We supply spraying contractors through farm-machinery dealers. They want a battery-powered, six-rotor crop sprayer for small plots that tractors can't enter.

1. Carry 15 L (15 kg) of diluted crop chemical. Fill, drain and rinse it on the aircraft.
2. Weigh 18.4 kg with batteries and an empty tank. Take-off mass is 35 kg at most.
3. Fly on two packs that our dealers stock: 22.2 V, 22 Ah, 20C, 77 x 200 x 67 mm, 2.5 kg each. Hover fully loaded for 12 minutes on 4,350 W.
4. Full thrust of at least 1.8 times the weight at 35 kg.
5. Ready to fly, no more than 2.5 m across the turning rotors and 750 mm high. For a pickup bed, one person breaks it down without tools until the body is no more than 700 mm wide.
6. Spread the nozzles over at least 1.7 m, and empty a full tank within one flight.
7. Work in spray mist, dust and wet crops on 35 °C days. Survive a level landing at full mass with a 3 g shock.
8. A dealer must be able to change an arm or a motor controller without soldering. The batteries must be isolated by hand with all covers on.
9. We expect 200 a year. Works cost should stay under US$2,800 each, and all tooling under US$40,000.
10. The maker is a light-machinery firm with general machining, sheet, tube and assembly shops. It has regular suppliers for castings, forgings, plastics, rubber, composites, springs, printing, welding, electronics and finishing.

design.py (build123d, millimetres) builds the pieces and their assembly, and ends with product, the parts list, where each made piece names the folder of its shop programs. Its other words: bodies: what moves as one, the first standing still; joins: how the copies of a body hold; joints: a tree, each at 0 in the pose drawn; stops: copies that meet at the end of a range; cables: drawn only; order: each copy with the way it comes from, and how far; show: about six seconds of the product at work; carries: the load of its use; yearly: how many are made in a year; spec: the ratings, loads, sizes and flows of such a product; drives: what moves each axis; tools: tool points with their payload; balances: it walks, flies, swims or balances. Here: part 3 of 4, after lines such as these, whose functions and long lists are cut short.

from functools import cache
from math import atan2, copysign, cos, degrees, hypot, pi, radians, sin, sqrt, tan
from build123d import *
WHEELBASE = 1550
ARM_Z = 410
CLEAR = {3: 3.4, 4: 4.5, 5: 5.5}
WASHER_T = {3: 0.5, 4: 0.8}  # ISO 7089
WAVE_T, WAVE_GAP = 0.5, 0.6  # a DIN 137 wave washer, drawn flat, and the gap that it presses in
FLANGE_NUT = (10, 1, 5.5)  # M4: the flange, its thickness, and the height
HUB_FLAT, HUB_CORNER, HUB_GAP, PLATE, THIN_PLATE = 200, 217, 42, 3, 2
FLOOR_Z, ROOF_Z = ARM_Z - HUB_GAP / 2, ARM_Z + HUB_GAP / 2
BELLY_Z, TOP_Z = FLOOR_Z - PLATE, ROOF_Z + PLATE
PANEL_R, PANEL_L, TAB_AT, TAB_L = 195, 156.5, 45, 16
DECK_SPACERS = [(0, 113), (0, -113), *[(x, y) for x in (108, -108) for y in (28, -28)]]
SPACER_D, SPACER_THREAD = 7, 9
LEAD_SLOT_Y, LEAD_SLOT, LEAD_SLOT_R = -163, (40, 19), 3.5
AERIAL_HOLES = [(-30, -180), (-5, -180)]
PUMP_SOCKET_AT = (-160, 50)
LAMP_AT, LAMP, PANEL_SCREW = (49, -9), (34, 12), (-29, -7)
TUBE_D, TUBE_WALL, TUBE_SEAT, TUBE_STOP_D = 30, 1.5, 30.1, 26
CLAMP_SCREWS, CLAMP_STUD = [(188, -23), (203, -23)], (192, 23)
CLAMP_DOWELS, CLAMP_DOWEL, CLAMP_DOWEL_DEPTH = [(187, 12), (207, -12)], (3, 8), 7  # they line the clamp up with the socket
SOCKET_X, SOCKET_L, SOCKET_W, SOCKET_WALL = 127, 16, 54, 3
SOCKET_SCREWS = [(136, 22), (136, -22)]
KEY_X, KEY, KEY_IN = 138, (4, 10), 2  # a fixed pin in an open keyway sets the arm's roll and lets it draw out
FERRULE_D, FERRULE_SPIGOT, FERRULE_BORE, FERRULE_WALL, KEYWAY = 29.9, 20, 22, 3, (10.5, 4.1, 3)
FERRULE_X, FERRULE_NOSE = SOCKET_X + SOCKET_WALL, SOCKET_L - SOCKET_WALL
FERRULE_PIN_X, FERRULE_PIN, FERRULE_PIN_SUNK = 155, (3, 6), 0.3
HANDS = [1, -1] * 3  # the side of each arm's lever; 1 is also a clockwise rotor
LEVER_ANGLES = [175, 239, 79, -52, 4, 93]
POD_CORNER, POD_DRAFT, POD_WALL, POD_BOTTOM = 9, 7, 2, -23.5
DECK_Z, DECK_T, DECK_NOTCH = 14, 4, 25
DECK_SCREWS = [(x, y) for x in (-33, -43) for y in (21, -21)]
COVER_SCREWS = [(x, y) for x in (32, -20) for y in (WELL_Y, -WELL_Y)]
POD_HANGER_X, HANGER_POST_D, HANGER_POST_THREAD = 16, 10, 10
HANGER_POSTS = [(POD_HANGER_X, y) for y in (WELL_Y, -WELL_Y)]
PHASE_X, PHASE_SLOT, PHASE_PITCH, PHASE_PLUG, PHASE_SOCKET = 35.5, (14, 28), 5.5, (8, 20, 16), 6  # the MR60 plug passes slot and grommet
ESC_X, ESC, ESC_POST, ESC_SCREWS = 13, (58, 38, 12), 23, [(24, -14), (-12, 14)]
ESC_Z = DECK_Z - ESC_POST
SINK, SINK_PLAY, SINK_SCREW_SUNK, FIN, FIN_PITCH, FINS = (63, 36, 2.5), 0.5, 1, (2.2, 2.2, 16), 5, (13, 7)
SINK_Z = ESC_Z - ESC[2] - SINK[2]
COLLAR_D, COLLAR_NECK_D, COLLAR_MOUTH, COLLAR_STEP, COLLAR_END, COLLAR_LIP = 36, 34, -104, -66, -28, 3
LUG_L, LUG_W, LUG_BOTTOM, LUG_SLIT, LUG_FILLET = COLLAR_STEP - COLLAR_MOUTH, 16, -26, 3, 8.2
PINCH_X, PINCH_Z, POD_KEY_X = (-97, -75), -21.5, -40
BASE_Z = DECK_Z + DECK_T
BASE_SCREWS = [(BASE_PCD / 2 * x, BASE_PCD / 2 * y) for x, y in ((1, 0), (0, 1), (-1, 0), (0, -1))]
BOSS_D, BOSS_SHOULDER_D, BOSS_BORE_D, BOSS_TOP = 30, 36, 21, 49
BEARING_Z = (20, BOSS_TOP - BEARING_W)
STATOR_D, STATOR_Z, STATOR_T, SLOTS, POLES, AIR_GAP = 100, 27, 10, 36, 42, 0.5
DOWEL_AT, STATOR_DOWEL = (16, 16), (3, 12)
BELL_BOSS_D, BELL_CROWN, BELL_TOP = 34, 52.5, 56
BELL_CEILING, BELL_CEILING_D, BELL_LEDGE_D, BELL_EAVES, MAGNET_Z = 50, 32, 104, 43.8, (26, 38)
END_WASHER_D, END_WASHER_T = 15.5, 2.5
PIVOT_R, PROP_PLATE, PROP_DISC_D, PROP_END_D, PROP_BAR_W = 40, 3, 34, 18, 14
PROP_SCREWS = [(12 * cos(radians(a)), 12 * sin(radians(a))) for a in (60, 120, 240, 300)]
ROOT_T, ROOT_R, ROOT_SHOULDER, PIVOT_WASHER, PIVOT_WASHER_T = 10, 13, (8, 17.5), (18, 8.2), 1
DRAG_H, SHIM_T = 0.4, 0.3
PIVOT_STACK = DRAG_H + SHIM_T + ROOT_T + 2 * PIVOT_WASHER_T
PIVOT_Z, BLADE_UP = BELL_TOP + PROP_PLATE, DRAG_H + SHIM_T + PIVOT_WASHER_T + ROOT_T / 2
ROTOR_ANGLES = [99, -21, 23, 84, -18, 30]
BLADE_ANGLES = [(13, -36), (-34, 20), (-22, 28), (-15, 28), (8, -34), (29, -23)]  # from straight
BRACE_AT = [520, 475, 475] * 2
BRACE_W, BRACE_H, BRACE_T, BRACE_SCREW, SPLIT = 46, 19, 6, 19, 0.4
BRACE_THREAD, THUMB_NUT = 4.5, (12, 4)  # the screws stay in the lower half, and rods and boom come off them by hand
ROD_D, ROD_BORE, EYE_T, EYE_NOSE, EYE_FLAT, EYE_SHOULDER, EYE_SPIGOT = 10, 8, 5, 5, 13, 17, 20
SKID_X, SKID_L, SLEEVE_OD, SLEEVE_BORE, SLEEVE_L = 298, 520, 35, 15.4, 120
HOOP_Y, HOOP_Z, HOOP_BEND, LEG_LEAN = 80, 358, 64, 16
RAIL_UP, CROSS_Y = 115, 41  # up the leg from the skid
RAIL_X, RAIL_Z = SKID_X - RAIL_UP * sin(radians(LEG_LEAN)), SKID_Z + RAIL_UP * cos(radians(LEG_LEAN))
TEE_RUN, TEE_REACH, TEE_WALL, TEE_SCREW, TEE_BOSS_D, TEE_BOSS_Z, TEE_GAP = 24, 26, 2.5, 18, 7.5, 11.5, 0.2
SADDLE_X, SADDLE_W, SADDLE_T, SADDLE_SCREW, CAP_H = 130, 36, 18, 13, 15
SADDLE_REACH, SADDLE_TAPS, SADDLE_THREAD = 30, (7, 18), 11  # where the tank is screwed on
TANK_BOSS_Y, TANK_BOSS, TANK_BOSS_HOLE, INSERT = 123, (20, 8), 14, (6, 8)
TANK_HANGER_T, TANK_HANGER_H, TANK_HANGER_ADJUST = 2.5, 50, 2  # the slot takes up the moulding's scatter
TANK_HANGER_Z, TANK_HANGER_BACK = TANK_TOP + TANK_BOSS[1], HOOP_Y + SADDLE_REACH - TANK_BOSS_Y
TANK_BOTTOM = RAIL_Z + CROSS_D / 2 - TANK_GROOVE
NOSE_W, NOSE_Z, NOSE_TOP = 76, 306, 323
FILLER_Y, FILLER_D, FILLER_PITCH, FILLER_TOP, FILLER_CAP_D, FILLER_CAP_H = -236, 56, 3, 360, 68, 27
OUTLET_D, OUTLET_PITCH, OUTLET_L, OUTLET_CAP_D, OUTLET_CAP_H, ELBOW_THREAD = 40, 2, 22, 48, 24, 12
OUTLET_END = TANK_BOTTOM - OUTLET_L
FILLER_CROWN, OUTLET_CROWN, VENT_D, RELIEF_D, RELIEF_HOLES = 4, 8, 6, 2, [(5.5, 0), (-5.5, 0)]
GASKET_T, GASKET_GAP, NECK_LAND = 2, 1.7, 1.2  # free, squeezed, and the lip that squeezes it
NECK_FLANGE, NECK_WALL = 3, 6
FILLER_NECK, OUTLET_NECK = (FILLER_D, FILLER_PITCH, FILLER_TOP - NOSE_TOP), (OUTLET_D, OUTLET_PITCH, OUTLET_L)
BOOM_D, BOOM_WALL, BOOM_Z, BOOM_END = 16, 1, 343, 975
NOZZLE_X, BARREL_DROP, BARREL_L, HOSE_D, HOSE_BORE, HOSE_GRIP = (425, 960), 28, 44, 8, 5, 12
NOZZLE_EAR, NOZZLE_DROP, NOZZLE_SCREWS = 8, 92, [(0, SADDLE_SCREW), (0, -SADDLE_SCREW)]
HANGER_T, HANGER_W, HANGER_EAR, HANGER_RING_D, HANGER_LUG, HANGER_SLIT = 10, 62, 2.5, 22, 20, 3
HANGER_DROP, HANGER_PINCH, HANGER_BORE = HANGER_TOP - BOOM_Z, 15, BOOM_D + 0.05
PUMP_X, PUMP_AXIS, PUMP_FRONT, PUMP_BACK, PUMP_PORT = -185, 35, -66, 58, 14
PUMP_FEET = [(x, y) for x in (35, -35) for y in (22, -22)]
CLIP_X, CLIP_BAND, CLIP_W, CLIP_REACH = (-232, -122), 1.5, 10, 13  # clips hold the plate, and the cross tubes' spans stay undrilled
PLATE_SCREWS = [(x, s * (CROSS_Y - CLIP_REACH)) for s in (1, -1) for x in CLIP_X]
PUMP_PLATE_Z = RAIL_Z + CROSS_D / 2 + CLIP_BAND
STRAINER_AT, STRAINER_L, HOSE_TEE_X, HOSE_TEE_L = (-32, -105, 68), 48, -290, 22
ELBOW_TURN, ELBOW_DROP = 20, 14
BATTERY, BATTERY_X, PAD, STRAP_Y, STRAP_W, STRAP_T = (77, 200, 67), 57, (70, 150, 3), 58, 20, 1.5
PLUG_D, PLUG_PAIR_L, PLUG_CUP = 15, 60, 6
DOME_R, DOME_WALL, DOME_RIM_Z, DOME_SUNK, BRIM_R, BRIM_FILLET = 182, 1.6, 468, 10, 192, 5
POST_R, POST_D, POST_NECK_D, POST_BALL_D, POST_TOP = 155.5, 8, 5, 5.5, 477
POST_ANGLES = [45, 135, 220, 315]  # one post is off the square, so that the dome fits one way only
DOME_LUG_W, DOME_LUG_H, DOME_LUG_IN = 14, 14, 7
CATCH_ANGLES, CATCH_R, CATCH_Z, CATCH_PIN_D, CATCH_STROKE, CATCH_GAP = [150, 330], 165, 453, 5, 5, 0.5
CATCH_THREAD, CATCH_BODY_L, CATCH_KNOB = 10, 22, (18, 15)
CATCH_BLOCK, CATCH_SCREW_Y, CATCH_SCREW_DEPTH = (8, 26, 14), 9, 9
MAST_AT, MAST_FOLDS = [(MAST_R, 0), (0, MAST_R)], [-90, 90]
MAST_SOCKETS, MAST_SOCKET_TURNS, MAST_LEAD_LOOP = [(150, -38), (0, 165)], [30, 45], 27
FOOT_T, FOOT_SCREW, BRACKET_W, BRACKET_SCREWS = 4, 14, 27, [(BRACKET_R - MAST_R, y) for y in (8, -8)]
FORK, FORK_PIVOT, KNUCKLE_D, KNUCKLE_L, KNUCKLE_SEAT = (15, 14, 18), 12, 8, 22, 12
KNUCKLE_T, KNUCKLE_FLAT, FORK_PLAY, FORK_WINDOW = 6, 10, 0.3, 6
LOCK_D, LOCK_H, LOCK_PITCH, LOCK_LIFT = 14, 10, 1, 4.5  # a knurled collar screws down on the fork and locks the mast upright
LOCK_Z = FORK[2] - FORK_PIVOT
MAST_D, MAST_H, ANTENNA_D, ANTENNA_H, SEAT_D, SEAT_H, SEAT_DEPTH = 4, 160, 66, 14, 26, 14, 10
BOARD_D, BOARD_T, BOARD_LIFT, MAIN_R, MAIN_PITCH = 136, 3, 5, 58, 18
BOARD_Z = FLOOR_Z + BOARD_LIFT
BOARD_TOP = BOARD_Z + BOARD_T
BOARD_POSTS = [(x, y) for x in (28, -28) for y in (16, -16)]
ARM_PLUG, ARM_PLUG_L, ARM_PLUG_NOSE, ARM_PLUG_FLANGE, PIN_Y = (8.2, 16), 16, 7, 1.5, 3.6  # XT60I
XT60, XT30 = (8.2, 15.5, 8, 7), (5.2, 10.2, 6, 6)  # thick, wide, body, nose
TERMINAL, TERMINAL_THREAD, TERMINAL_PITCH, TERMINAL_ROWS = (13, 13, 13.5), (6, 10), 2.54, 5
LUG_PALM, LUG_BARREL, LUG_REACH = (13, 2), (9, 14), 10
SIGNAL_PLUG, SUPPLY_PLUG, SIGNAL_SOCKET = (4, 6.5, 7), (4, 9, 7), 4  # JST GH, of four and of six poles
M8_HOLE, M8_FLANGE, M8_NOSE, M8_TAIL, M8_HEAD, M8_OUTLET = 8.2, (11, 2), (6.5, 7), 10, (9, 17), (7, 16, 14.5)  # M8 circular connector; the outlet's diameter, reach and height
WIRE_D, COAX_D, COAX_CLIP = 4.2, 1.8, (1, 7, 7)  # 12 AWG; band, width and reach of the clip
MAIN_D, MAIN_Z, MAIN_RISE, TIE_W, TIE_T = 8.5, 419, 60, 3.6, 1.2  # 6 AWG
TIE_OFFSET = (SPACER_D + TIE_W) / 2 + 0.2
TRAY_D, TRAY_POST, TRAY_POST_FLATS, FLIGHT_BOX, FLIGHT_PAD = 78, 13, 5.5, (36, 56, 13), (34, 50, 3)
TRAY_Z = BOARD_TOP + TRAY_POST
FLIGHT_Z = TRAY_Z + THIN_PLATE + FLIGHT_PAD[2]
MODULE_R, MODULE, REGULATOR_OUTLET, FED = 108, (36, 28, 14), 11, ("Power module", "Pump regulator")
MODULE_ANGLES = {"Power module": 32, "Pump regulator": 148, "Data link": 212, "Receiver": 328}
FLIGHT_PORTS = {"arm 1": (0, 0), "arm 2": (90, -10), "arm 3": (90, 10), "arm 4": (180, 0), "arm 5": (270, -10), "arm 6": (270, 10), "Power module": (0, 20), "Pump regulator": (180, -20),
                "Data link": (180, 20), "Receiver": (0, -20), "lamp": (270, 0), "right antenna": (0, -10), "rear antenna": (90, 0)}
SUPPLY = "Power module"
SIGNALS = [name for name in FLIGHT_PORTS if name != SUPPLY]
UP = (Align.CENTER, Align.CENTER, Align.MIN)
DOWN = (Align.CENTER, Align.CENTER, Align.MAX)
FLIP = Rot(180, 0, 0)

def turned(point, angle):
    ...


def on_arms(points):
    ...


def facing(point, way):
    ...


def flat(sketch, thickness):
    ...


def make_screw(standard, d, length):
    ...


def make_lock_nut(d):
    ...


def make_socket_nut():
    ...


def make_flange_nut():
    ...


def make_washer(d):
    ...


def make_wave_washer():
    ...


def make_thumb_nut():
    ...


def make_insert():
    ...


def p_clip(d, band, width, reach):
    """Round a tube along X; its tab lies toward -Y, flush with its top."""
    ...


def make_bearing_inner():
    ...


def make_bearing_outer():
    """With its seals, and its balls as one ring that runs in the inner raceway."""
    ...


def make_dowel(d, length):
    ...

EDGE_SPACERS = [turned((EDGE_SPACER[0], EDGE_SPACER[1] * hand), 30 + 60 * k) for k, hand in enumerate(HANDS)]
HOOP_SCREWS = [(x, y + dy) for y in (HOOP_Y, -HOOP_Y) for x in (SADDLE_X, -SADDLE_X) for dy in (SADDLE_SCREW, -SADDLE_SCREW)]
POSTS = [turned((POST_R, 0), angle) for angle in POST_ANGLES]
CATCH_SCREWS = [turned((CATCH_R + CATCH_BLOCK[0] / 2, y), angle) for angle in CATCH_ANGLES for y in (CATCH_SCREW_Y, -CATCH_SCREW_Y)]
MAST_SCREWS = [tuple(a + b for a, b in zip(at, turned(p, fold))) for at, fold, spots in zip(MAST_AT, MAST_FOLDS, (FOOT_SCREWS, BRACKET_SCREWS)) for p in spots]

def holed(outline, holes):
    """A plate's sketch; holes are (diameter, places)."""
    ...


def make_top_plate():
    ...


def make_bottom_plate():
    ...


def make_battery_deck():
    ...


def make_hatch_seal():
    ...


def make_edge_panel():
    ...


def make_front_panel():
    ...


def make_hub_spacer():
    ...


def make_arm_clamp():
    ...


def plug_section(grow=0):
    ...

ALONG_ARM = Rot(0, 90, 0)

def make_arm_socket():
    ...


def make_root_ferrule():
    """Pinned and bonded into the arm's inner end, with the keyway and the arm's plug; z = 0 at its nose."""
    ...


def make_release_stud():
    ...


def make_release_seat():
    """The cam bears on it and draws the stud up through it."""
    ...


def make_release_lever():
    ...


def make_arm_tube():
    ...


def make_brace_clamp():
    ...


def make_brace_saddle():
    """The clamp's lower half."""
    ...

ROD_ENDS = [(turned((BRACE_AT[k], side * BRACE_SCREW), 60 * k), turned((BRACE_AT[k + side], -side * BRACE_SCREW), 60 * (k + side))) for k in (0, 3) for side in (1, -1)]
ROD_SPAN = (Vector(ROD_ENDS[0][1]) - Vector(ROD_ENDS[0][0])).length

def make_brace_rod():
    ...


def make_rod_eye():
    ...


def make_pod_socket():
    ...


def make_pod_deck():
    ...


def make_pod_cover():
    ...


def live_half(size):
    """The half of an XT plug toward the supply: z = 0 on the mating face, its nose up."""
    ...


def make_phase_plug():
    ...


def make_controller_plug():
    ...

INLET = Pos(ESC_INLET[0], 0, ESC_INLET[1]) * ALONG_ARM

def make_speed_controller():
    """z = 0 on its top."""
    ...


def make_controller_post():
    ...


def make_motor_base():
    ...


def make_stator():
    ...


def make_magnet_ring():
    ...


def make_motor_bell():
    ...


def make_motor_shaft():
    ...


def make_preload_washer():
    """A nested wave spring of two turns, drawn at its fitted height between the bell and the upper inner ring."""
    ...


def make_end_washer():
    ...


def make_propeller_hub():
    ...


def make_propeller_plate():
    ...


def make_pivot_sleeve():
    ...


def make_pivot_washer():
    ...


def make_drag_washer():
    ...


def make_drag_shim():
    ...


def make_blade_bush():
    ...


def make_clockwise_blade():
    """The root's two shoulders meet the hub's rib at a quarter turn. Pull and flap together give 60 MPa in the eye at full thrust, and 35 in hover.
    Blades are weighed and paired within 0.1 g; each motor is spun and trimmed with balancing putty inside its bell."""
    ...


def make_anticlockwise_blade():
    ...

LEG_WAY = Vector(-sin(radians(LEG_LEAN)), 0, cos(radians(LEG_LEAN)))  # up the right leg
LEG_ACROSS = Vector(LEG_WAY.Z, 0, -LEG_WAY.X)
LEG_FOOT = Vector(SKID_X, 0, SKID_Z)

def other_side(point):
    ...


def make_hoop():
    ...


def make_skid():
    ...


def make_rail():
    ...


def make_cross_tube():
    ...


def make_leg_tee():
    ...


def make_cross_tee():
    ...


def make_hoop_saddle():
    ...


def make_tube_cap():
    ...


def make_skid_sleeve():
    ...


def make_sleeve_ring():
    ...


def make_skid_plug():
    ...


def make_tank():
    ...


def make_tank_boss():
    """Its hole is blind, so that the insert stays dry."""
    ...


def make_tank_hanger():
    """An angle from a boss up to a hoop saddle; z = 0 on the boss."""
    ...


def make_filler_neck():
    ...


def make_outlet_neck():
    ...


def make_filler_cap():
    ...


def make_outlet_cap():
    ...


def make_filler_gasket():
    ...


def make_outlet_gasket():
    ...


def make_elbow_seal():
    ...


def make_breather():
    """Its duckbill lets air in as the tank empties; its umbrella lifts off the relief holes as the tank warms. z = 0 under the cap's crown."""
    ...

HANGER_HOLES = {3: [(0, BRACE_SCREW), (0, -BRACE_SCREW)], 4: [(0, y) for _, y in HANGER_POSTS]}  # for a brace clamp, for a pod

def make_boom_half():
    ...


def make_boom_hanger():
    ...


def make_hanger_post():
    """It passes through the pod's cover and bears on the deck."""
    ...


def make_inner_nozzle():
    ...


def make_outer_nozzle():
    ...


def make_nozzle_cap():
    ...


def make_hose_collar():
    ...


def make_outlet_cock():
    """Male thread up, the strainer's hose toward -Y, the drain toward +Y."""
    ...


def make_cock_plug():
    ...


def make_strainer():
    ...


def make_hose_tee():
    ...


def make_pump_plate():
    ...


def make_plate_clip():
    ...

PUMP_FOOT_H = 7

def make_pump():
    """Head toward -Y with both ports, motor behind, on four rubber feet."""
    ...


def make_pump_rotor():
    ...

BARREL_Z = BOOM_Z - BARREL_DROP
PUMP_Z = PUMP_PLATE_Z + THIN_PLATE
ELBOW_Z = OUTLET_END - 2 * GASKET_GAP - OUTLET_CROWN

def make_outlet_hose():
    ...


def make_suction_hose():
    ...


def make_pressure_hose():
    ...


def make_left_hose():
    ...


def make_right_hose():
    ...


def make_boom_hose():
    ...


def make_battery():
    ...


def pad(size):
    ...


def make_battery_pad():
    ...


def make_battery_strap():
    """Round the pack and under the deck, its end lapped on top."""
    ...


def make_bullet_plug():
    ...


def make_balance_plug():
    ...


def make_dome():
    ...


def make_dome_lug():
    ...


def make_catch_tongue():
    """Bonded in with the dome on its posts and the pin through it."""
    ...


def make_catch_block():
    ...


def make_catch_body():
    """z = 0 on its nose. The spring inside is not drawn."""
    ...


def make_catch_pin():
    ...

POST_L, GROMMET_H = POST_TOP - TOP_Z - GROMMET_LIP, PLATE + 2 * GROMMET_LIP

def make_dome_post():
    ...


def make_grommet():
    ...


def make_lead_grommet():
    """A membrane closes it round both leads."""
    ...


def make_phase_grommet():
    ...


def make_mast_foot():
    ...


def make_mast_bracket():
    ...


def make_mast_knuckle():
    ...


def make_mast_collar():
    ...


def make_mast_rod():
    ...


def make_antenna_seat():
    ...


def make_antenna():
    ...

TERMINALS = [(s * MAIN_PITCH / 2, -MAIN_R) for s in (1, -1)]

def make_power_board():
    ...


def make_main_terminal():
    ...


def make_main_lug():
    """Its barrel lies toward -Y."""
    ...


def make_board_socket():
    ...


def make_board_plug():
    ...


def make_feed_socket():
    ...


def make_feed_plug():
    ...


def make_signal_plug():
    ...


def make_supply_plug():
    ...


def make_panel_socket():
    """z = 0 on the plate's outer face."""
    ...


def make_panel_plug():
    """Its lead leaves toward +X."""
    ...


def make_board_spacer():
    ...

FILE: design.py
@cache
def make_tray_post():
    with BuildPart() as piece:
        with BuildSketch():
            RegularPolygon(TRAY_POST_FLATS / 2, 6, major_radius=False)
            Circle(1.5, mode=Mode.SUBTRACT)
        extrude(amount=TRAY_POST)
    return piece.part


@cache
def make_tray():
    return flat(holed(Circle(TRAY_D / 2), [(CLEAR[3], BOARD_POSTS)]), THIN_PLATE)


@cache
def make_damping_pad():
    return pad(FLIGHT_PAD)


def cased(size):
    with BuildPart() as piece:
        Box(*size, align=UP)
        fillet(piece.edges().filter_by(Axis.Z), 3)
        chamfer(piece.edges().group_by(Axis.Z)[-1], 1)
    return piece.part


def flight_port(name):
    """The floor of that socket, with z out of it."""
    turn, along = FLIGHT_PORTS[name]
    return Rot(0, 0, turn) * Pos(FLIGHT_BOX[turn // 90 % 2] / 2 - SIGNAL_SOCKET, along, FLIGHT_BOX[2] / 2) * ALONG_ARM


@cache
def make_flight_controller():
    with BuildPart() as piece:
        add(cased(FLIGHT_BOX))
        add([flight_port(name) * make_signal_plug() for name in SIGNALS], mode=Mode.SUBTRACT)
        add(flight_port(SUPPLY) * make_supply_plug(), mode=Mode.SUBTRACT)
    return piece.part


@cache
def make_module():
    return cased(MODULE)


REGULATOR_PORT = Pos(REGULATOR_OUTLET, 0, MODULE[2])


@cache
def make_pump_regulator():
    with BuildPart() as piece:
        add([cased(MODULE), REGULATOR_PORT * live_half(XT30)])
    return piece.part


def flanged_plug(wall):
    """The body of either half, z = 0 on the mating face; its flange lies behind the wall that it is bonded into."""
    with BuildPart() as piece:
        extrude(plug_section(), amount=ARM_PLUG_L, dir=(0, 0, 1))
        extrude(Pos(0, 0, wall) * plug_section(1), amount=ARM_PLUG_FLANGE, dir=(0, 0, 1))
    return piece.part


@cache
def make_arm_plug():
    with BuildPart() as piece:
        add(flanged_plug(FERRULE_WALL))
        extrude(plug_section(-0.9), amount=ARM_PLUG_NOSE + 0.5, dir=(0, 0, 1), mode=Mode.SUBTRACT)
    return piece.part


@cache
def make_arm_receptacle():
    """The arm's plug meets it as the arm is pushed home, once the key has entered its way."""
    with BuildPart() as piece:
        add(flanged_plug(SOCKET_WALL))
        extrude(plug_section(-1), amount=ARM_PLUG_NOSE, dir=(0, 0, -1))
        chamfer(piece.edges().group_by(Axis.Z)[0], 0.6)
    return piece.part


@cache
def make_aerial_clip():
    return p_clip(COAX_D, *COAX_CLIP)


@cache
def make_cable_tie():
    """A figure of eight: round both main leads, then round the spacer that stands between them."""
    with BuildPart() as piece:
        with BuildSketch(Plane.XZ):
            SlotCenterToCenter(MAIN_PITCH, MAIN_D + 2 * TIE_T)
            with Locations((0, MAIN_D / 2 + 2.5)):
                Rectangle(6, 4)
            SlotCenterToCenter(MAIN_PITCH, MAIN_D, mode=Mode.SUBTRACT)
        extrude(amount=TIE_W / 2, both=True)
        with Locations((0, -TIE_OFFSET, MAIN_D / 2 + 0.5)):
            Cylinder(SPACER_D / 2 + TIE_T, TIE_W, align=UP)
            Cylinder(SPACER_D / 2, TIE_W, align=UP, mode=Mode.SUBTRACT)
    return piece.part


@cache
def make_status_lamp():
    with BuildPart() as piece:
        Box(LAMP[0] + 6, LAMP[1] + 6, 7, align=DOWN)
        with BuildSketch():
            RectangleRounded(*LAMP, 2)
        extrude(amount=THIN_PLATE + 3)
        chamfer(piece.edges().group_by(Axis.Z)[-1], 1)
    return piece.part


# ---------------------------------------------------------------- places
def at_height(points, z, turn=Location()):
    return [Pos(x, y, z) * turn for x, y in points]


def within(frames, places):
    return [frame * place for frame in frames for place in places]


ARMS = [Rot(0, 0, 60 * k) * Pos(0, 0, ARM_Z) for k in range(6)]
PODS = within(ARMS, [Pos(WHEELBASE / 2, 0, 0)])
FERRULES = within(ARMS, [Pos(FERRULE_X, 0, 0) * ALONG_ARM])
ROTORS = [Pos(pod.position) * Rot(0, 0, angle) for pod, angle in zip(PODS, ROTOR_ANGLES)]
PIVOTS = within(ROTORS, [Rot(0, 0, a) * Pos(PIVOT_R, 0, PIVOT_Z) for a in (0, 180)])
BLADE_TURNS = [a for pair in BLADE_ANGLES for a in pair]
BLADES = [pivot * Pos(0, 0, BLADE_UP) * Rot(0, 0, a) for pivot, a in zip(PIVOTS, BLADE_TURNS)]
LEVERS = [Pos(x, y, TOP_Z) * Rot(0, 0, a) for (x, y), a in zip(on_arms([CLAMP_STUD]), LEVER_ANGLES)]
PANELS = [Rot(0, 0, 60 * k) * Pos(0, THIN_PLATE / 2 - PANEL_R, ARM_Z) * Rot(90, 0, 0) for k in range(6)]

SPACERS = EDGE_SPACERS + DECK_SPACERS
BRACES = [arm * Pos(x, 0, 0) for arm, x in zip(ARMS, BRACE_AT)]
ROD_Z = ARM_Z - BRACE_H - EYE_T / 2
RODS = [Pos(*a, ROD_Z) * Rot(0, 0, degrees(atan2(b[1] - a[1], b[0] - a[0]))) for a, b in ROD_ENDS]
ROD_SCREWS = [end for ends in ROD_ENDS for end in ends]
FREE_SCREWS = [turned((BRACE_AT[k + side], side * BRACE_SCREW), 60 * (k + side)) for k in (0, 3) for side in (1, -1)]
SIDES = [Location(), Rot(0, 0, 180)]
HANGERS = within(SIDES, [Pos(x, 0, BOOM_Z) for x in (BRACE_AT[0], WHEELBASE / 2 + POD_HANGER_X)])
NOZZLES = within(SIDES, [Pos(x, 0, BOOM_Z) for x in NOZZLE_X])
SADDLES = [Pos(x, y, HOOP_Z) * turn for y, turn in zip((HOOP_Y, -HOOP_Y), SIDES) for x in (SADDLE_X, -SADDLE_X)]
TANK_HANGERS = within(SADDLES, [Pos(0, TANK_BOSS_Y - HOOP_Y, TANK_HANGER_Z - HOOP_Z)])
SADDLE_SEATS = within(SADDLES, [facing((0, SADDLE_REACH + TANK_HANGER_T, z), (0, 1, 0)) for z in SADDLE_TAPS])
SKIDS = within(SIDES, [Location(Plane(LEG_FOOT, x_dir=(0, 1, 0), z_dir=LEG_ACROSS))])
SKID_TEES = within(SKIDS, [Pos(x, 0, 0) for x in (HOOP_Y, -HOOP_Y)])
RAIL_TEES = within(SIDES, [Location(Plane(LEG_FOOT + LEG_WAY * RAIL_UP + (0, s * HOOP_Y, 0), x_dir=LEG_WAY * s, z_dir=LEG_ACROSS)) for s in (1, -1)])
CROSS_TEES = within(SIDES, [Pos(RAIL_X, y, RAIL_Z) * Rot(0, 0, 90) for y in (CROSS_Y, -CROSS_Y)])
TEES = SKID_TEES + RAIL_TEES + CROSS_TEES
HALVES = [Location(), Rot(0, 180, 0)]
TEE_HOLES = [(0, 0), (0, TEE_SCREW)]
SKID_ENDS = within(SKIDS, [Rot(0, 90 * s, 0) * Pos(0, 0, SKID_L / 2) for s in (1, -1)])
PUMP = Pos(PUMP_X, 0, PUMP_Z)
CLIPS = [Pos(x, y, RAIL_Z) * turn for y, turn in zip((CROSS_Y, -CROSS_Y), SIDES) for x in CLIP_X]
FEET = [Pos(*at, TOP_Z) * Rot(0, 0, fold) for at, fold in zip(MAST_AT, MAST_FOLDS)]
MASTS = within(FEET, [Pos(0, 0, FORK_PIVOT)])
DOME_POSTS = [Rot(0, 0, angle) * Pos(POST_R, 0, POST_TOP) for angle in POST_ANGLES]
CATCHES = [Rot(0, 0, angle) * Location(Plane((CATCH_R, 0, CATCH_Z), x_dir=(0, 1, 0), z_dir=(1, 0, 0))) for angle in CATCH_ANGLES]
COCK = Pos(0, 0, ELBOW_Z) * Rot(0, 0, ELBOW_TURN)
BATTERY_Z, PLUG_Z = TOP_Z + PAD[2], TOP_Z + PLUG_D / 2
MAIN_PLUG, SERIES_PLUG_Y, BALANCE_PLUG = Vector(68, -214, 448), 140, (48, 186)  # the main plugs hang in front of the dome, where a hand can part them
AERIAL_CLIP = PANELS[0] * Pos(PANEL_SCREW[0], PANEL_SCREW[1] + COAX_CLIP[2], -COAX_D / 2 - COAX_CLIP[0])
TIE_Y = DECK_SPACERS[1][1] + TIE_OFFSET
MODULES = {name: Rot(0, 0, angle) * Pos(MODULE_R, 0, FLOOR_Z) for name, angle in MODULE_ANGLES.items()}
BOARD_PORTS = [Rot(0, 0, 60 * k) * Pos(BOARD_D / 2, 0, BOARD_TOP + XT60[0] / 2) * ALONG_ARM for k in range(6)]
FEED_PORTS = [Rot(0, 0, MODULE_ANGLES[name]) * Pos(BOARD_D / 2, 0, BOARD_TOP + XT30[0] / 2) * ALONG_ARM for name in FED]
PUMP_OUTLET = MODULES["Pump regulator"] * REGULATOR_PORT
SIGNAL_PORTS = {name: Pos(0, 0, FLIGHT_Z) * flight_port(name) for name in FLIGHT_PORTS}
ANTENNA_PORTS = [Pos(*at, TOP_Z) * Rot(0, 0, turn) for at, turn in zip(MAST_SOCKETS, MAST_SOCKET_TURNS)]
PUMP_SOCKET = Pos(*PUMP_SOCKET_AT, BELLY_Z) * Rot(0, 180, 0)
LUG_Z = BOARD_TOP + TERMINAL[2]
PORTS = [facing((s * BARREL_L, 0, -BARREL_DROP), (s, 0, 0)) for s in (-1, 1)]


def cap_screw(d, length):
    return make_screw("ISO4762", d, length)


def button_screw(d, length):
    return make_screw("ISO7380", d, length)


def sunk_screw(d, length):
    return make_screw("ISO10642", d, length)


if __name__ == "__main__":
    assembly = Compound(children=[
        Pos(0, 0, BELLY_Z) * make_bottom_plate(),  # Bottom plate-1
        Pos(0, 0, ROOF_Z) * make_top_plate(),  # Top plate-1
        Pos(0, 0, ROOF_Z) * make_battery_deck(),  # Battery deck-1
        Pos(0, 0, ROOF_Z) * make_hatch_seal(),  # Hatch seal-1
        PANELS[0] * make_front_panel(),  # Front panel-1
        AERIAL_CLIP * make_aerial_clip(),  # Aerial clip-1
        PANELS[0] * Pos(*PANEL_SCREW, THIN_PLATE) * button_screw(3, 8),  # Panel screw-1
        PANELS[0] * Pos(*PANEL_SCREW, -COAX_CLIP[0]) * FLIP * make_lock_nut(3),  # Panel nut-1
        *[p * make_edge_panel() for p in PANELS[1:]],  # Edge panel
        *[p * make_hub_spacer() for p in at_height(SPACERS, FLOOR_Z)],  # Hub spacer
        *[p * button_screw(3, 8) for p in at_height(SPACERS, BELLY_Z, FLIP) + at_height(SPACERS, TOP_Z)],  # Spacer screw
        *[p * Rot(90 - 90 * hand, 0, 0) * make_arm_clamp() for p, hand in zip(ARMS, HANDS)],  # Arm clamp
        *[p * make_arm_socket() for p in ARMS],  # Arm socket
        *[p * button_screw(4, 10) for z, turn in ((BELLY_Z, FLIP), (TOP_Z, Location())) for p in at_height(on_arms(CLAMP_SCREWS + SOCKET_SCREWS), z, turn)],  # Root screw
        *[p * make_dowel(*CLAMP_DOWEL) for p in at_height(on_arms(CLAMP_DOWELS), BELLY_Z + 0.5)],  # Clamp dowel
        *[p * make_dowel(*KEY) for p in at_height(on_arms([(KEY_X, 0)]), ARM_Z - TUBE_D / 2 + KEY_IN, FLIP)],  # Root key
        *[p * make_release_seat() for p in LEVERS],  # Release seat
        *[p * make_release_stud() for p in LEVERS],  # Release stud
        *[p * make_release_lever() for p in LEVERS],  # Release lever
        *[p * make_lock_nut(5) for p in at_height(on_arms([CLAMP_STUD]), BELLY_Z, FLIP)],  # Release nut
        *[p * make_arm_tube() for p in ARMS],  # Arm tube
        *[p * make_root_ferrule() for p in FERRULES],  # Root ferrule
        *[p * Pos(FERRULE_PIN_X, 0, FERRULE_PIN_SUNK - TUBE_D / 2) * make_dowel(*FERRULE_PIN) for p in ARMS],  # Ferrule pin
        *[p * make_brace_clamp() for p in BRACES],  # Brace clamp
        *[p * FLIP * make_brace_saddle() for p in BRACES],  # Brace saddle
        *[p * make_brace_rod() for p in RODS],  # Brace rod
        *[p * make_rod_eye() for p in within(RODS, [Rot(0, 90, 0), Pos(ROD_SPAN, 0, 0) * Rot(0, -90, 0)])],  # Rod eye
        *[p * cap_screw(3, 50) for p in at_height(ROD_SCREWS, ARM_Z + BRACE_H)],  # Rod screw
        *[Pos(x, y, ROD_Z - EYE_T / 2 - HANGER_EAR * (k % 2 == 0)) * FLIP * make_thumb_nut() for k, (x, y) in enumerate(ROD_SCREWS)],  # Rod nut
        *[p * cap_screw(3, 40) for p in at_height(FREE_SCREWS, ARM_Z + BRACE_H)],  # Brace screw
        *[p * make_pod_socket() for p in PODS],  # Pod socket
        *[p * cap_screw(3, 16) for p in within(PODS, [facing((x, LUG_W / 2, PINCH_Z), (0, 1, 0)) for x in PINCH_X])],  # Pinch screw
        *[p * Pos(POD_KEY_X, 0, -COLLAR_D / 2) * FLIP * button_screw(3, 6) for p in PODS],  # Pod key screw
        *[p * Pos(0, 0, DECK_Z) * make_pod_deck() for p in PODS],  # Pod deck
        *[p * Pos(PHASE_X, 0, DECK_Z) * make_phase_grommet() for p in PODS],  # Phase grommet
        *[p * sunk_screw(4, 12) for p in within(PODS, at_height(DECK_SCREWS, BASE_Z))],  # Deck screw
        *[p * Pos(0, 0, ESC_Z) * make_speed_controller() for p in PODS],  # Speed controller
        *[p * Pos(PHASE_X, 0, ESC_Z - PHASE_SOCKET) * make_phase_plug() for p in PODS],  # Phase plug
        *[p * INLET * make_controller_plug() for p in PODS],  # Controller plug
        *[p * make_controller_post() for p in within(PODS, at_height(ESC_SCREWS, ESC_Z))],  # Controller post
        *[p * cap_screw(3, 40) for p in within(PODS, at_height(ESC_SCREWS, SINK_Z + SINK_SCREW_SUNK, FLIP))],  # Controller screw
        *[p * make_pod_cover() for p in PODS],  # Pod cover
        *[p * cap_screw(3, 6) for p in within(PODS, at_height(COVER_SCREWS, DECK_Z - POD_WALL, FLIP))],  # Cover screw
        *[p * make_motor_base() for p in PODS],  # Motor base
        *[p * sunk_screw(4, 10) for p in within(PODS, at_height(BASE_SCREWS, DECK_Z, FLIP))],  # Motor screw
        *[p * Pos(*DOWEL_AT, BASE_Z + 1) * make_dowel(*STATOR_DOWEL) for p in PODS],  # Stator dowel
        *[p * Pos(0, 0, STATOR_Z) * make_stator() for p in PODS],  # Stator
        *[p * Pos(0, 0, z) * make_bearing_outer() for p in PODS for z in BEARING_Z],  # Bearing outer ring
        *[p * Pos(0, 0, z) * make_bearing_inner() for p in ROTORS for z in BEARING_Z],  # Bearing inner ring
        *[p * make_motor_bell() for p in ROTORS],  # Motor bell
        *[p * Pos(0, 0, MAGNET_Z[0]) * make_magnet_ring() for p in ROTORS],  # Magnet ring
        *[p * make_motor_shaft() for p in ROTORS],  # Motor shaft
        *[p * Pos(0, 0, BOSS_TOP) * make_preload_washer() for p in ROTORS],  # Preload washer
        *[p * Pos(0, 0, BEARING_Z[0] - END_WASHER_T) * make_end_washer() for p in ROTORS],  # End washer
        *[p * Pos(0, 0, BEARING_Z[0] - END_WASHER_T) * FLIP * button_screw(5, 10) for p in ROTORS],  # Shaft screw
        *[p * Pos(0, 0, BELL_TOP) * make_propeller_hub() for p in ROTORS],  # Propeller hub
        *[p * cap_screw(3, 8) for p in within(ROTORS, at_height(PROP_SCREWS, BELL_TOP + PROP_PLATE))],  # Hub screw
        *[p * Pos(0, 0, PIVOT_Z + PIVOT_STACK) * make_propeller_plate() for p in ROTORS],  # Propeller plate
        *[p * Pos(0, 0, PIVOT_Z + PIVOT_STACK + PROP_PLATE) * button_screw(4, 10) for p in ROTORS],  # Centre screw
        *[p * make_pivot_sleeve() for p in PIVOTS],  # Pivot sleeve
        *[p * make_drag_washer() for p in PIVOTS],  # Drag washer
        *[p * Pos(0, 0, DRAG_H) * make_drag_shim() for p in PIVOTS],  # Drag shim
        *[p * Pos(0, 0, z) * make_pivot_washer() for p in PIVOTS for z in (DRAG_H + SHIM_T, BLADE_UP + ROOT_T / 2)],  # Pivot washer
        *[p * Pos(0, 0, PIVOT_STACK + PROP_PLATE) * button_screw(4, 25) for p in PIVOTS],  # Pivot screw
        *[p * Pos(0, 0, -PROP_PLATE) * FLIP * make_flange_nut() for p in PIVOTS],  # Pivot nut
        *[p * make_clockwise_blade() for k, p in enumerate(BLADES) if HANDS[k // 2] > 0],  # Clockwise blade
        *[p * make_anticlockwise_blade() for k, p in enumerate(BLADES) if HANDS[k // 2] < 0],  # Anticlockwise blade
        *[p * make_blade_bush() for p in BLADES],  # Blade bush
        *[Pos(0, y, 0) * make_hoop() for y in (HOOP_Y, -HOOP_Y)],  # Hoop
        *[p * make_hoop_saddle() for p in SADDLES],  # Hoop saddle
        *[p * make_tube_cap() for p in within(SADDLES, [FLIP]) + NOZZLES],  # Tube cap
        *[p * cap_screw(4, 55) for p in at_height(HOOP_SCREWS, FLOOR_Z)],  # Hoop screw
        *[p * make_lock_nut(4) for p in at_height(HOOP_SCREWS, HOOP_Z - CAP_H, FLIP)],  # Hoop nut
        *[p * make_tank_hanger() for p in TANK_HANGERS],  # Tank hanger
        *[p * make_washer(4) for p in SADDLE_SEATS],  # Saddle washer
        *[p * Pos(0, 0, WASHER_T[4]) * button_screw(4, 12) for p in SADDLE_SEATS],  # Saddle screw
        *[p * make_skid() for p in SKIDS],  # Skid
        *[p * Pos(RAIL_X, 0, RAIL_Z) * Rot(0, 0, 90) * make_rail() for p in SIDES],  # Rail
        *[Pos(0, y, RAIL_Z) * make_cross_tube() for y in (CROSS_Y, -CROSS_Y)],  # Cross tube
        *[p * make_leg_tee() for p in within(SKID_TEES + RAIL_TEES, HALVES)],  # Leg tee
        *[p * make_cross_tee() for p in within(CROSS_TEES, HALVES)],  # Cross tee
        *[p * make_washer(3) for p in within(TEES, at_height(TEE_HOLES, TEE_BOSS_Z) + at_height(TEE_HOLES, -TEE_BOSS_Z, FLIP))],  # Tee washer
        *[p * button_screw(3, 30) for p in within(TEES, at_height(TEE_HOLES, TEE_BOSS_Z + WASHER_T[3]))],  # Tee screw
        *[p * make_lock_nut(3) for p in within(TEES, at_height(TEE_HOLES, -TEE_BOSS_Z - WASHER_T[3], FLIP))],  # Tee nut
        *[p * Pos(0, 0, -SLEEVE_L) * make_skid_sleeve() for p in SKID_ENDS],  # Skid sleeve
        *[p * Pos(0, 0, -SLEEVE_L) * FLIP * make_sleeve_ring() for p in SKID_ENDS],  # Sleeve ring
        *[p * make_skid_plug() for p in SKID_ENDS],  # Skid plug
        Pos(0, 0, 0) * make_tank(),  # Tank-1
        *[p * Pos(0, 0, -TANK_BOSS[1]) * make_tank_boss() for p in TANK_HANGERS],  # Tank boss
        *[p * make_insert() for p in TANK_HANGERS],  # Tank insert
        *[p * Pos(0, 0, TANK_HANGER_T) * button_screw(5, 10) for p in TANK_HANGERS],  # Tank screw
        Pos(0, FILLER_Y, NOSE_TOP) * make_filler_neck(),  # Filler neck-1
        Pos(0, 0, TANK_BOTTOM) * FLIP * make_outlet_neck(),  # Outlet neck-1
        Pos(0, FILLER_Y, FILLER_TOP + GASKET_GAP - GASKET_T) * make_filler_gasket(),  # Filler gasket-1
        Pos(0, FILLER_Y, FILLER_TOP + GASKET_GAP) * make_filler_cap(),  # Filler cap-1
        Pos(0, FILLER_Y, FILLER_TOP + GASKET_GAP) * make_breather(),  # Breather-1
        Pos(0, 0, OUTLET_END - GASKET_GAP) * make_outlet_gasket(),  # Outlet gasket-1
        Pos(0, 0, OUTLET_END - GASKET_GAP) * FLIP * make_outlet_cap(),  # Outlet cap-1
        Pos(0, 0, ELBOW_Z) * make_elbow_seal(),  # Elbow seal-1
        COCK * make_outlet_cock(),  # Outlet cock-1
        COCK * make_cock_plug(),  # Cock plug-1
        Pos(STRAINER_AT) * Rot(0, 90, 0) * make_strainer(),  # Strainer-1
        Pos(0, 0, PUMP_PLATE_Z) * make_pump_plate(),  # Pump plate-1
        *[p * make_plate_clip() for p in CLIPS],  # Plate clip
        *[p * button_screw(3, 10) for p in at_height(PLATE_SCREWS, PUMP_Z)],  # Plate screw
        *[p * make_lock_nut(3) for p in at_height(PLATE_SCREWS, PUMP_PLATE_Z - CLIP_BAND, FLIP)],  # Plate nut
        PUMP * make_pump(),  # Pump-1
        PUMP * Pos(0, 0, PUMP_AXIS) * Rot(-90, 0, 0) * make_pump_rotor(),  # Pump rotor-1
        *[PUMP * p * button_screw(4, 16) for p in at_height(PUMP_FEET, PUMP_FOOT_H)],  # Pump screw
        *[PUMP * p * make_lock_nut(4) for p in at_height(PUMP_FEET, -THIN_PLATE, FLIP)],  # Pump nut
        Pos(HOSE_TEE_X, 0, BARREL_Z) * make_hose_tee(),  # Hose tee-1
        Pos(0, 0, 0) * make_outlet_hose(),  # Outlet hose-1
        Pos(0, 0, 0) * make_suction_hose(),  # Suction hose-1
        Pos(0, 0, 0) * make_pressure_hose(),  # Pressure hose-1
        Pos(0, 0, BARREL_Z) * make_left_hose(),  # Left hose-1
        Pos(0, 0, 0) * make_right_hose(),  # Right hose-1
        *[p * make_boom_hose() for p in SIDES],  # Boom hose
        *[p * Pos(0, 0, BOOM_Z) * make_boom_half() for p in SIDES],  # Boom half
        *[p * make_boom_hanger() for p in HANGERS],  # Boom hanger
        *[p * facing((0, -HANGER_T / 2, -HANGER_PINCH), (0, -1, 0)) * button_screw(3, 16) for p in HANGERS],  # Hanger pinch screw
        *[p * facing((0, HANGER_T / 2, -HANGER_PINCH), (0, 1, 0)) * make_lock_nut(3) for p in HANGERS],  # Hanger pinch nut
        *[p * make_hanger_post() for p in within(HANGERS[1::2], at_height(HANGER_HOLES[4], HANGER_DROP))],  # Hanger post
        *[p * sunk_screw(4, 12) for p in within(PODS[0::3], at_height(HANGER_POSTS, BASE_Z))],  # Hanger post screw
        *[p * button_screw(4, 10) for p in within(HANGERS[1::2], at_height(HANGER_HOLES[4], HANGER_DROP - HANGER_EAR, FLIP))],  # Hanger screw
        *[p * make_inner_nozzle() for p in NOZZLES[0::2]],  # Inner nozzle
        *[p * make_outer_nozzle() for p in NOZZLES[1::2]],  # Outer nozzle
        *[p * Pos(0, 0, -NOZZLE_DROP) * make_nozzle_cap() for p in NOZZLES],  # Nozzle cap
        *[p * make_hose_collar() for p in within(NOZZLES[0::2], PORTS)],  # Inner collar
        *[p * make_hose_collar() for p in within(NOZZLES[1::2], PORTS[:1])],  # Outer collar
        *[p * button_screw(4, 25) for p in within(NOZZLES, at_height(NOZZLE_SCREWS, CAP_H))],  # Nozzle screw
        *[p * make_board_spacer() for p in at_height(BOARD_POSTS, FLOOR_Z)],  # Board spacer
        Pos(0, 0, BOARD_Z) * make_power_board(),  # Power board-1
        *[p * make_main_terminal() for p in at_height(TERMINALS, BOARD_TOP)],  # Main terminal
        *[p * make_main_lug() for p in at_height(TERMINALS, LUG_Z)],  # Main lug
        *[p * button_screw(6, 10) for p in at_height(TERMINALS, LUG_Z + LUG_PALM[1])],  # Lug screw
        *[p * make_board_socket() for p in BOARD_PORTS],  # Board socket
        *[p * make_board_plug() for p in BOARD_PORTS],  # Board plug
        *[p * make_feed_socket() for p in FEED_PORTS],  # Feed socket
        *[p * make_feed_plug() for p in [*FEED_PORTS, PUMP_OUTLET]],  # Feed plug
        *[p * button_screw(3, 16) for p in at_height(BOARD_POSTS, BELLY_Z, FLIP)],  # Board screw
        *[p * make_tray_post() for p in at_height(BOARD_POSTS, BOARD_TOP)],  # Tray post
        Pos(0, 0, TRAY_Z) * make_tray(),  # Tray-1
        *[p * button_screw(3, 8) for p in at_height(BOARD_POSTS, TRAY_Z + THIN_PLATE)],  # Tray screw
        Pos(0, 0, TRAY_Z + THIN_PLATE) * make_damping_pad(),  # Damping pad-1
        Pos(0, 0, FLIGHT_Z) * make_flight_controller(),  # Flight controller-1
        *[SIGNAL_PORTS[name] * make_signal_plug() for name in SIGNALS],  # Signal plug
        SIGNAL_PORTS[SUPPLY] * make_supply_plug(),  # Supply plug-1
        *[p * make_panel_socket() for p in ANTENNA_PORTS],  # Antenna socket
        *[p * make_panel_plug() for p in ANTENNA_PORTS],  # Antenna plug
        PUMP_SOCKET * make_panel_socket(),  # Pump socket-1
        PUMP_SOCKET * make_panel_plug(),  # Pump plug-1
        *[p * Pos(0, 0, -PLATE) * FLIP * make_socket_nut() for p in [*ANTENNA_PORTS, PUMP_SOCKET]],  # Socket nut
        *[p * make_arm_plug() for p in FERRULES],  # Arm plug
        *[p * FLIP * make_arm_receptacle() for p in FERRULES],  # Arm receptacle
        Pos(0, TIE_Y, MAIN_Z) * make_cable_tie(),  # Cable tie-1
        MODULES["Power module"] * make_module(),  # Power module-1
        MODULES["Pump regulator"] * make_pump_regulator(),  # Pump regulator-1
        MODULES["Data link"] * make_module(),  # Data link-1
        MODULES["Receiver"] * make_module(),  # Receiver-1
        PANELS[0] * Pos(*LAMP_AT, 0) * make_status_lamp(),  # Status lamp-1
        *[Pos(x, 0, TOP_Z) * make_battery_pad() for x in (BATTERY_X, -BATTERY_X)],  # Battery pad
        *[Pos(x, 0, BATTERY_Z) * make_battery() for x in (BATTERY_X, -BATTERY_X)],  # Battery
        *[p * Pos(-BATTERY_X, y, ROOF_Z) * make_battery_strap() for p in SIDES[::-1] for y in (STRAP_Y, -STRAP_Y)],  # Battery strap
        *[Pos(at) * Rot(0, 90, 0) * make_bullet_plug() for at in (MAIN_PLUG, (0, SERIES_PLUG_Y, PLUG_Z))],  # Red plug
        Pos(other_side(MAIN_PLUG)) * Rot(0, 90, 0) * make_bullet_plug(),  # Black plug-1
        *[Pos(s * BALANCE_PLUG[0], BALANCE_PLUG[1], TOP_Z) * make_balance_plug() for s in (1, -1)],  # Balance plug
        FEET[0] * make_mast_foot(),  # Mast foot-1
        FEET[1] * make_mast_bracket(),  # Mast bracket-1
        *[p * button_screw(3, 12) for p in at_height(MAST_SCREWS, TOP_Z + FOOT_T)],  # Foot screw
        *[p * make_lock_nut(3) for p in at_height(MAST_SCREWS, ROOF_Z, FLIP)],  # Foot nut
        *[p * make_mast_knuckle() for p in MASTS],  # Mast knuckle
        *[p * facing((0, KNUCKLE_T / 2, 0), (0, 1, 0)) * cap_screw(3, 16) for p in MASTS],  # Mast screw
        *[p * facing((0, -FORK[1] / 2, 0), (0, -1, 0)) * make_wave_washer() for p in MASTS],  # Mast washer
        *[p * facing((0, -FORK[1] / 2 - WAVE_GAP, 0), (0, -1, 0)) * make_lock_nut(3) for p in MASTS],  # Mast nut
        *[p * Pos(0, 0, LOCK_Z) * make_mast_collar() for p in MASTS],  # Mast collar
        *[p * make_mast_rod() for p in MASTS],  # Mast rod
        *[p * Pos(0, 0, MAST_H) * make_antenna_seat() for p in MASTS],  # Antenna seat
        *[Pos(p.position) * Pos(0, 0, MAST_H) * make_antenna() for p in MASTS],  # Antenna
        *[p * make_grommet() for p in at_height(POSTS, ROOF_Z) + at_height(AERIAL_HOLES, BELLY_Z)],  # Grommet
        Pos(0, LEAD_SLOT_Y, ROOF_Z) * make_lead_grommet(),  # Lead grommet-1
        Pos(0, 0, DOME_RIM_Z) * make_dome(),  # Dome-1
        *[p * make_dome_lug() for p in DOME_POSTS],  # Dome lug

        *[p * Pos(0, 0, -POST_L) * make_dome_post() for p in DOME_POSTS],  # Dome post
        *[p * Pos(0, 0, DOME_LUG_H) * button_screw(3, 20) for p in DOME_POSTS],  # Post screw
        *[Rot(0, 0, angle) * Pos(POST_R, 0, POST_TOP) * make_catch_tongue() for angle in CATCH_ANGLES],  # Catch tongue
        *[p * make_catch_block() for p in CATCHES],  # Catch block
        *[p * button_screw(3, 10) for p in at_height(CATCH_SCREWS, ROOF_Z, FLIP)],  # Catch screw
        *[p * make_catch_body() for p in CATCHES],  # Catch body
        *[p * make_catch_pin() for p in CATCHES],  # Catch pin
    ])


# ---------------------------------------------------------------- product
LAMINATE, ALUMINIUM, NYLON, ACETAL = "phenolic laminate", "aluminium 6061-T6", "PA6-GF30", "acetal (POM)"
CARBON, BLACK_METAL, BLACK, NATURAL = "#23282b plastic", "black anodised", "#1c1e21 plastic", "#eceeee plastic"


def made(material, finish, *names, **more):
    return {name: {"folder": name.lower().replace(" ", "_"), "material": material, "finish": finish, **more} for name in names}


def bought(name, what, finish, material, grams, **more):
    return {name: {"bought": what, "finish": finish, "material": material, "grams": grams, **more}}


def standard(what, *names, finish="blackened stainless steel"):
    return {name: {"bought": what, "finish": finish} for name in names}


def thread(male, d, pitch, start, end):
    return {"male": male, "d": d, "pitch": pitch, "from": list(start), "to": list(end)}


def neck_thread(d, pitch, length):
    return [thread(True, d, pitch, (0, 0, length), (0, 0, NECK_FLANGE + 2 * pitch))]


HOSES = ["Outlet hose", "Suction hose", "Pressure hose", "Left hose", "Right hose"]
TUBING = "#2b3338 plastic"
RELEASE, PUMP_UNIT = "quick-release cam lever M5 x 56", "diaphragm pump with DC motor 12 V 25 W, 3.5 L/min, 5 bar"
PLUNGER = "indexing plunger M10 x 1 with rest position, pin 5, stroke 5, spring 6 to 15 N"
THREE_WAY = "three-way L-port cock with FKM seals, M12 x 1.5 and two push-in ports for 8 mm hose"
MOTOR = "frameless brushless outrunner motor 100 x 10, 36 slots, 42 magnets, 100 rpm/V, 44.4 V 50 A"
INNER_NOZZLE, OUTER_NOZZLE = [f"nozzle body with anti-drip valve, M4 inserts and {ports} for 8 mm hose" for ports in ("two push-in ports", "one push-in port")]
INSERTS = [thread(False, 4, 0.7, (x, y, -SPLIT), (x, y, -SPLIT - NOZZLE_EAR)) for x, y in NOZZLE_SCREWS]
M8_THREAD = [thread(True, 8, 1, (0, 0, 0), (0, 0, -M8_TAIL))]
PIECES = {
    **made(LAMINATE, CARBON, "Bottom plate", "Top plate", "Battery deck", "Front panel", "Edge panel", "Tray", "Pump plate"),
    **made(ALUMINIUM, BLACK_METAL, "Hub spacer", "Arm clamp", "Arm socket", "Root ferrule", "Brace clamp", "Brace saddle", "Rod eye", "Pod socket", "Pod deck", "Motor base", "Motor bell",
           "Propeller hub", "Propeller plate", "Hoop saddle", "Tube cap", "Mast foot", "Antenna seat"),
    **made(ALUMINIUM, "aluminium", "Hoop", "Skid", "Rail", "Boom hanger", "Hanger post", "Controller post", "Mast bracket", "Dome post", "Board spacer", "Tray post"),
    **made(ALUMINIUM, "aluminium", "Mast knuckle", threads=[thread(True, KNUCKLE_D, LOCK_PITCH, (0, 0, KNUCKLE_L), (0, 0, LOCK_Z - 2 * LOCK_PITCH))]),
    **made("stainless steel 303", "stainless steel", "Mast collar", threads=[thread(False, KNUCKLE_D, LOCK_PITCH, (0, 0, 0), (0, 0, LOCK_H))]),
    **made(ALUMINIUM, BLACK_METAL, "Catch block", threads=[thread(False, CATCH_THREAD, 1, (0, 0, 0), (0, 0, CATCH_BLOCK[0]))]),
    **made("brass C360", "brass", "Blade bush"),
    **made("aluminium 5052-H32", BLACK_METAL, "Tank hanger"),
    **made("aluminium 7075-T6", "aluminium", "Cross tube"),
    **made("stainless steel 303", "stainless steel", "Motor shaft", "End washer", "Pivot sleeve"),
    **made(NYLON, "#2a363c plastic", "Clockwise blade", "Anticlockwise blade"),
    **made(NYLON, BLACK, "Leg tee", "Cross tee"),
    **made("ASA", BLACK, "Pod cover"),
    **made("ABS", "#0b0b0d paint", "Dome"),
    **made("ABS", BLACK, "Dome lug", "Catch tongue"),
    **made("HDPE", "#e3eef2 plastic", "Filler cap", threads=[thread(False, FILLER_D, FILLER_PITCH, (0, 0, FILLER_CROWN - FILLER_CAP_H), (0, 0, -2 * FILLER_PITCH))]),
    **made("HDPE", "white plastic", "Outlet cap", threads=[thread(False, OUTLET_D, OUTLET_PITCH, (0, 0, OUTLET_CROWN - OUTLET_CAP_H), (0, 0, -2 * OUTLET_PITCH))]),
    **made("HDPE", NATURAL, "Tank", "Tank boss"),
    **made("HDPE", NATURAL, "Filler neck", threads=neck_thread(*FILLER_NECK)),
    **made("HDPE", NATURAL, "Outlet neck", threads=neck_thread(*OUTLET_NECK)),
    **made("rubber FKM", "black rubber", "Filler gasket", "Outlet gasket", "Elbow seal"),
    **made("foam", "black rubber", "Battery pad", "Damping pad"),
    **made("FR4", "green plastic", "Power board"),
    **bought("Arm tube", "carbon fibre tube 30 x 1.5, ground outside", TUBING, "carbon fibre", 125),
    **bought("Brace rod", "carbon fibre tube 10 x 1", TUBING, "carbon fibre", 19),
    **bought("Boom half", "carbon fibre tube 16 x 1", TUBING, "carbon fibre", 58),
    **bought("Mast rod", "carbon fibre rod 4", TUBING, "carbon fibre", 2.8),
    **bought("Stator", MOTOR, "copper", "electrical steel M270-35A", 260),
    **bought("Magnet ring", MOTOR, "steel", "mild steel S235", 88),
    **bought("Speed controller", "potted brushless speed controller 44.4 V 80 A with pin-fin heat sink, XT60I supply and MR60 phase sockets", "#3a3d40 paint", ALUMINIUM, 105),
    **bought("Flight controller", "flight controller 5 V 3 W with gyroscopes, accelerometers, barometer and 13 JST GH sockets", "#44484c paint", ALUMINIUM, 60),
    **bought("Power module", "power module 44.4 V to 5 V 3 A with voltage sensing", BLACK, "ABS", 35),
    **bought("Pump regulator", "pump regulator 44.4 V to 12 V 5 A, pulse controlled, with XT30 outlet", "#a02020 paint", ALUMINIUM, 40),
    **bought("Data link", "data radio 5 V 1 W, 5.8 GHz", BLACK, "ABS", 25),
    **bought("Receiver", "12-channel receiver 5 V 0.5 W, 2.4 GHz", BLACK, "ABS", 18),
    **bought("Status lamp", "status LED module 5 V 1 W", "#f08a50 plastic", "PC", 12),
    **bought("Antenna", "satellite antenna with compass 5 V 0.5 W", "white plastic", "ASA", 38),
    **bought("Battery", "lithium-polymer battery pack 22.2 V 22 Ah 20C with protection and thermistor", "#d9ded6 plastic", "PVC", 2500),
    **bought("Battery strap", "hook-and-loop strap 20 x 350", "#15191b plastic", "fabric", 8),
    **bought("Red plug", "anti-spark 8 mm bullet plug and socket 300 A", "#d0303a plastic", "PA6", 34),
    **bought("Black plug", "8 mm bullet plug and socket 300 A", BLACK, "PA6", 32),
    **bought("Arm plug", "XT60I keyed panel plug 60 A with two signal pins", "#e8c020 plastic", "PA6", 4),
    **bought("Arm receptacle", "XT60I keyed panel socket 60 A with two signal pins", "#e8c020 plastic", "PA6", 4),
    **bought("Phase plug", "MR60 keyed three-pole plug 60 A", "#e8c020 plastic", "PA6", 5),
    **bought("Controller plug", "XT60I keyed cable plug 60 A with two signal pins", "#e8c020 plastic", "PA6", 4),
    **bought("Board socket", "XT60PW keyed board socket 60 A", "#e8c020 plastic", "PA6", 4),
    **bought("Board plug", "XT60 keyed cable plug 60 A", "#e8c020 plastic", "PA6", 3.5),
    **bought("Feed socket", "XT30PW keyed board socket 15 A", "#e8c020 plastic", "PA6", 1.2),
    **bought("Feed plug", "XT30 keyed cable plug 15 A", "#e8c020 plastic", "PA6", 1),
    **bought("Signal plug", "JST GH latching plug, 4 poles, 1 A", "white plastic", "PA6", 0.2),
    **bought("Supply plug", "JST GH latching plug, 6 poles, 1 A a pole", "white plastic", "PA6", 0.3),
    **bought("Antenna socket", "M8 keyed panel socket, 4 poles, IP65", "stainless steel", "brass C360", 4, threads=M8_THREAD),
    **bought("Antenna plug", "M8 keyed snap-on angled plug, 4 poles, IP65", BLACK, "PA6", 3),
    **bought("Pump socket", "M8 keyed panel socket, 3 poles, 4 A, IP65", "stainless steel", "brass C360", 4, threads=M8_THREAD),
    **bought("Pump plug", "M8 keyed snap-on angled plug, 3 poles, 4 A, IP65", BLACK, "PA6", 3),
    **bought("Main terminal", "press-fit power terminal M6, 25 pins, 250 A, 400 A for ten seconds", "tin", "brass C360", 17,
             threads=[thread(False, TERMINAL_THREAD[0], 1, (0, 0, TERMINAL[2]), (0, 0, TERMINAL[2] - TERMINAL_THREAD[1]))]),
    **bought("Main lug", "crimp ring lug M6 for 6 AWG", "tin", "copper", 6),
    **bought("Catch body", PLUNGER, "blackened stainless steel", "stainless steel 303", 10, threads=[thread(True, CATCH_THREAD, 1, (0, 0, 0), (0, 0, CATCH_BLOCK[0]))]),
    **bought("Catch pin", PLUNGER, BLACK, "stainless steel 303", 8),
    **bought("Hatch seal", "self-adhesive closed-cell foam strip 3 x 2", "black rubber", "foam", 0.8),
    **bought("Aerial clip", "nylon P-clip for 2 mm cable", BLACK, "PA6", 0.2),
    **bought("Plate clip", "P-clip for 12 mm tube, 10 wide", "stainless steel", "stainless steel 304", 6),
    **bought("Cable tie", "cable tie 3.6 x 150", BLACK, "PA6", 0.4, flexible=True),
    **bought("Balance plug", "JST XH 7-pin balance plug", "white plastic", "PA6", 1),
    **bought("Release stud", RELEASE, "stainless steel", "stainless steel 304", 13, threads=[thread(True, 5, 0.8, (0, 0, -56), (0, 0, -40))]),
    **bought("Release lever", RELEASE, "aluminium", ALUMINIUM, 11),
    **bought("Release seat", RELEASE, "stainless steel", "stainless steel 304", 3),
    **bought("Rod nut", "knurled thumb nut M3 with nylon insert", BLACK_METAL, ALUMINIUM, 1, threads=[thread(False, 3, 0.5, (0, 0, 0), (0, 0, THUMB_NUT[1]))]),
    **bought("Preload washer", "nested wave spring 12.2 x 15.5, two turns of 0.2, three waves, 1.6 high when free, 40 N at 1", "steel", "spring steel", 0.2),
    **bought("Drag washer", "wave spring washer 8.2 x 18 x 0.25, three waves, 0.7 high when free, 60 N at 0.4", "stainless steel", "stainless spring steel 301", 0.4),
    **bought("Drag shim", "shim washer 8.2 x 18 x 0.3", "stainless steel", "stainless spring steel 301", 0.5),
    **bought("Pivot nut", "flanged nylon-insert nut M4, flange 10", "stainless steel", "stainless steel 304", 1.5, threads=[thread(False, 4, 0.7, (0, 0, 0), (0, 0, FLANGE_NUT[2]))]),
    **bought("Pivot washer", "PTFE washer 8.2 x 18 x 1", BLACK, "PTFE", 0.44),
    **bought("Skid sleeve", "foam grip 16 x 35 x 120", "#2b2624 rubber", "foam", 14),
    **bought("Skid plug", "ribbed plug for 16 x 1.5 tube, head 26", "#e8742a plastic", "TPE", 2.5),
    **bought("Sleeve ring", "grip end ring 16 x 26 x 3", "#e8742a plastic", "TPE", 1),
    **bought("Breather", "two-way duckbill and umbrella valve for a 6 mm hole, opens at 0.02 bar", "#e3eef2 plastic", "silicone", 0.5),
    **bought("Grommet", "rubber grommet 5 x 9 x 11.5 with two full flanges, for 3 mm panel", "black rubber", "rubber EPDM", 0.7),
    **bought("Lead grommet", "rubber membrane grommet 40 x 19 for 3 mm panel", "black rubber", "rubber EPDM", 2.5),
    **bought("Phase grommet", "rubber slot grommet 28 x 14 for 4 mm panel", "black rubber", "rubber EPDM", 1.3),
    **bought("Pump", PUMP_UNIT, BLACK, NYLON, 330),
    **bought("Pump rotor", PUMP_UNIT, "steel", "steel C45", 130),
    **bought("Cock plug", THREE_WAY, BLACK, ACETAL, 7),
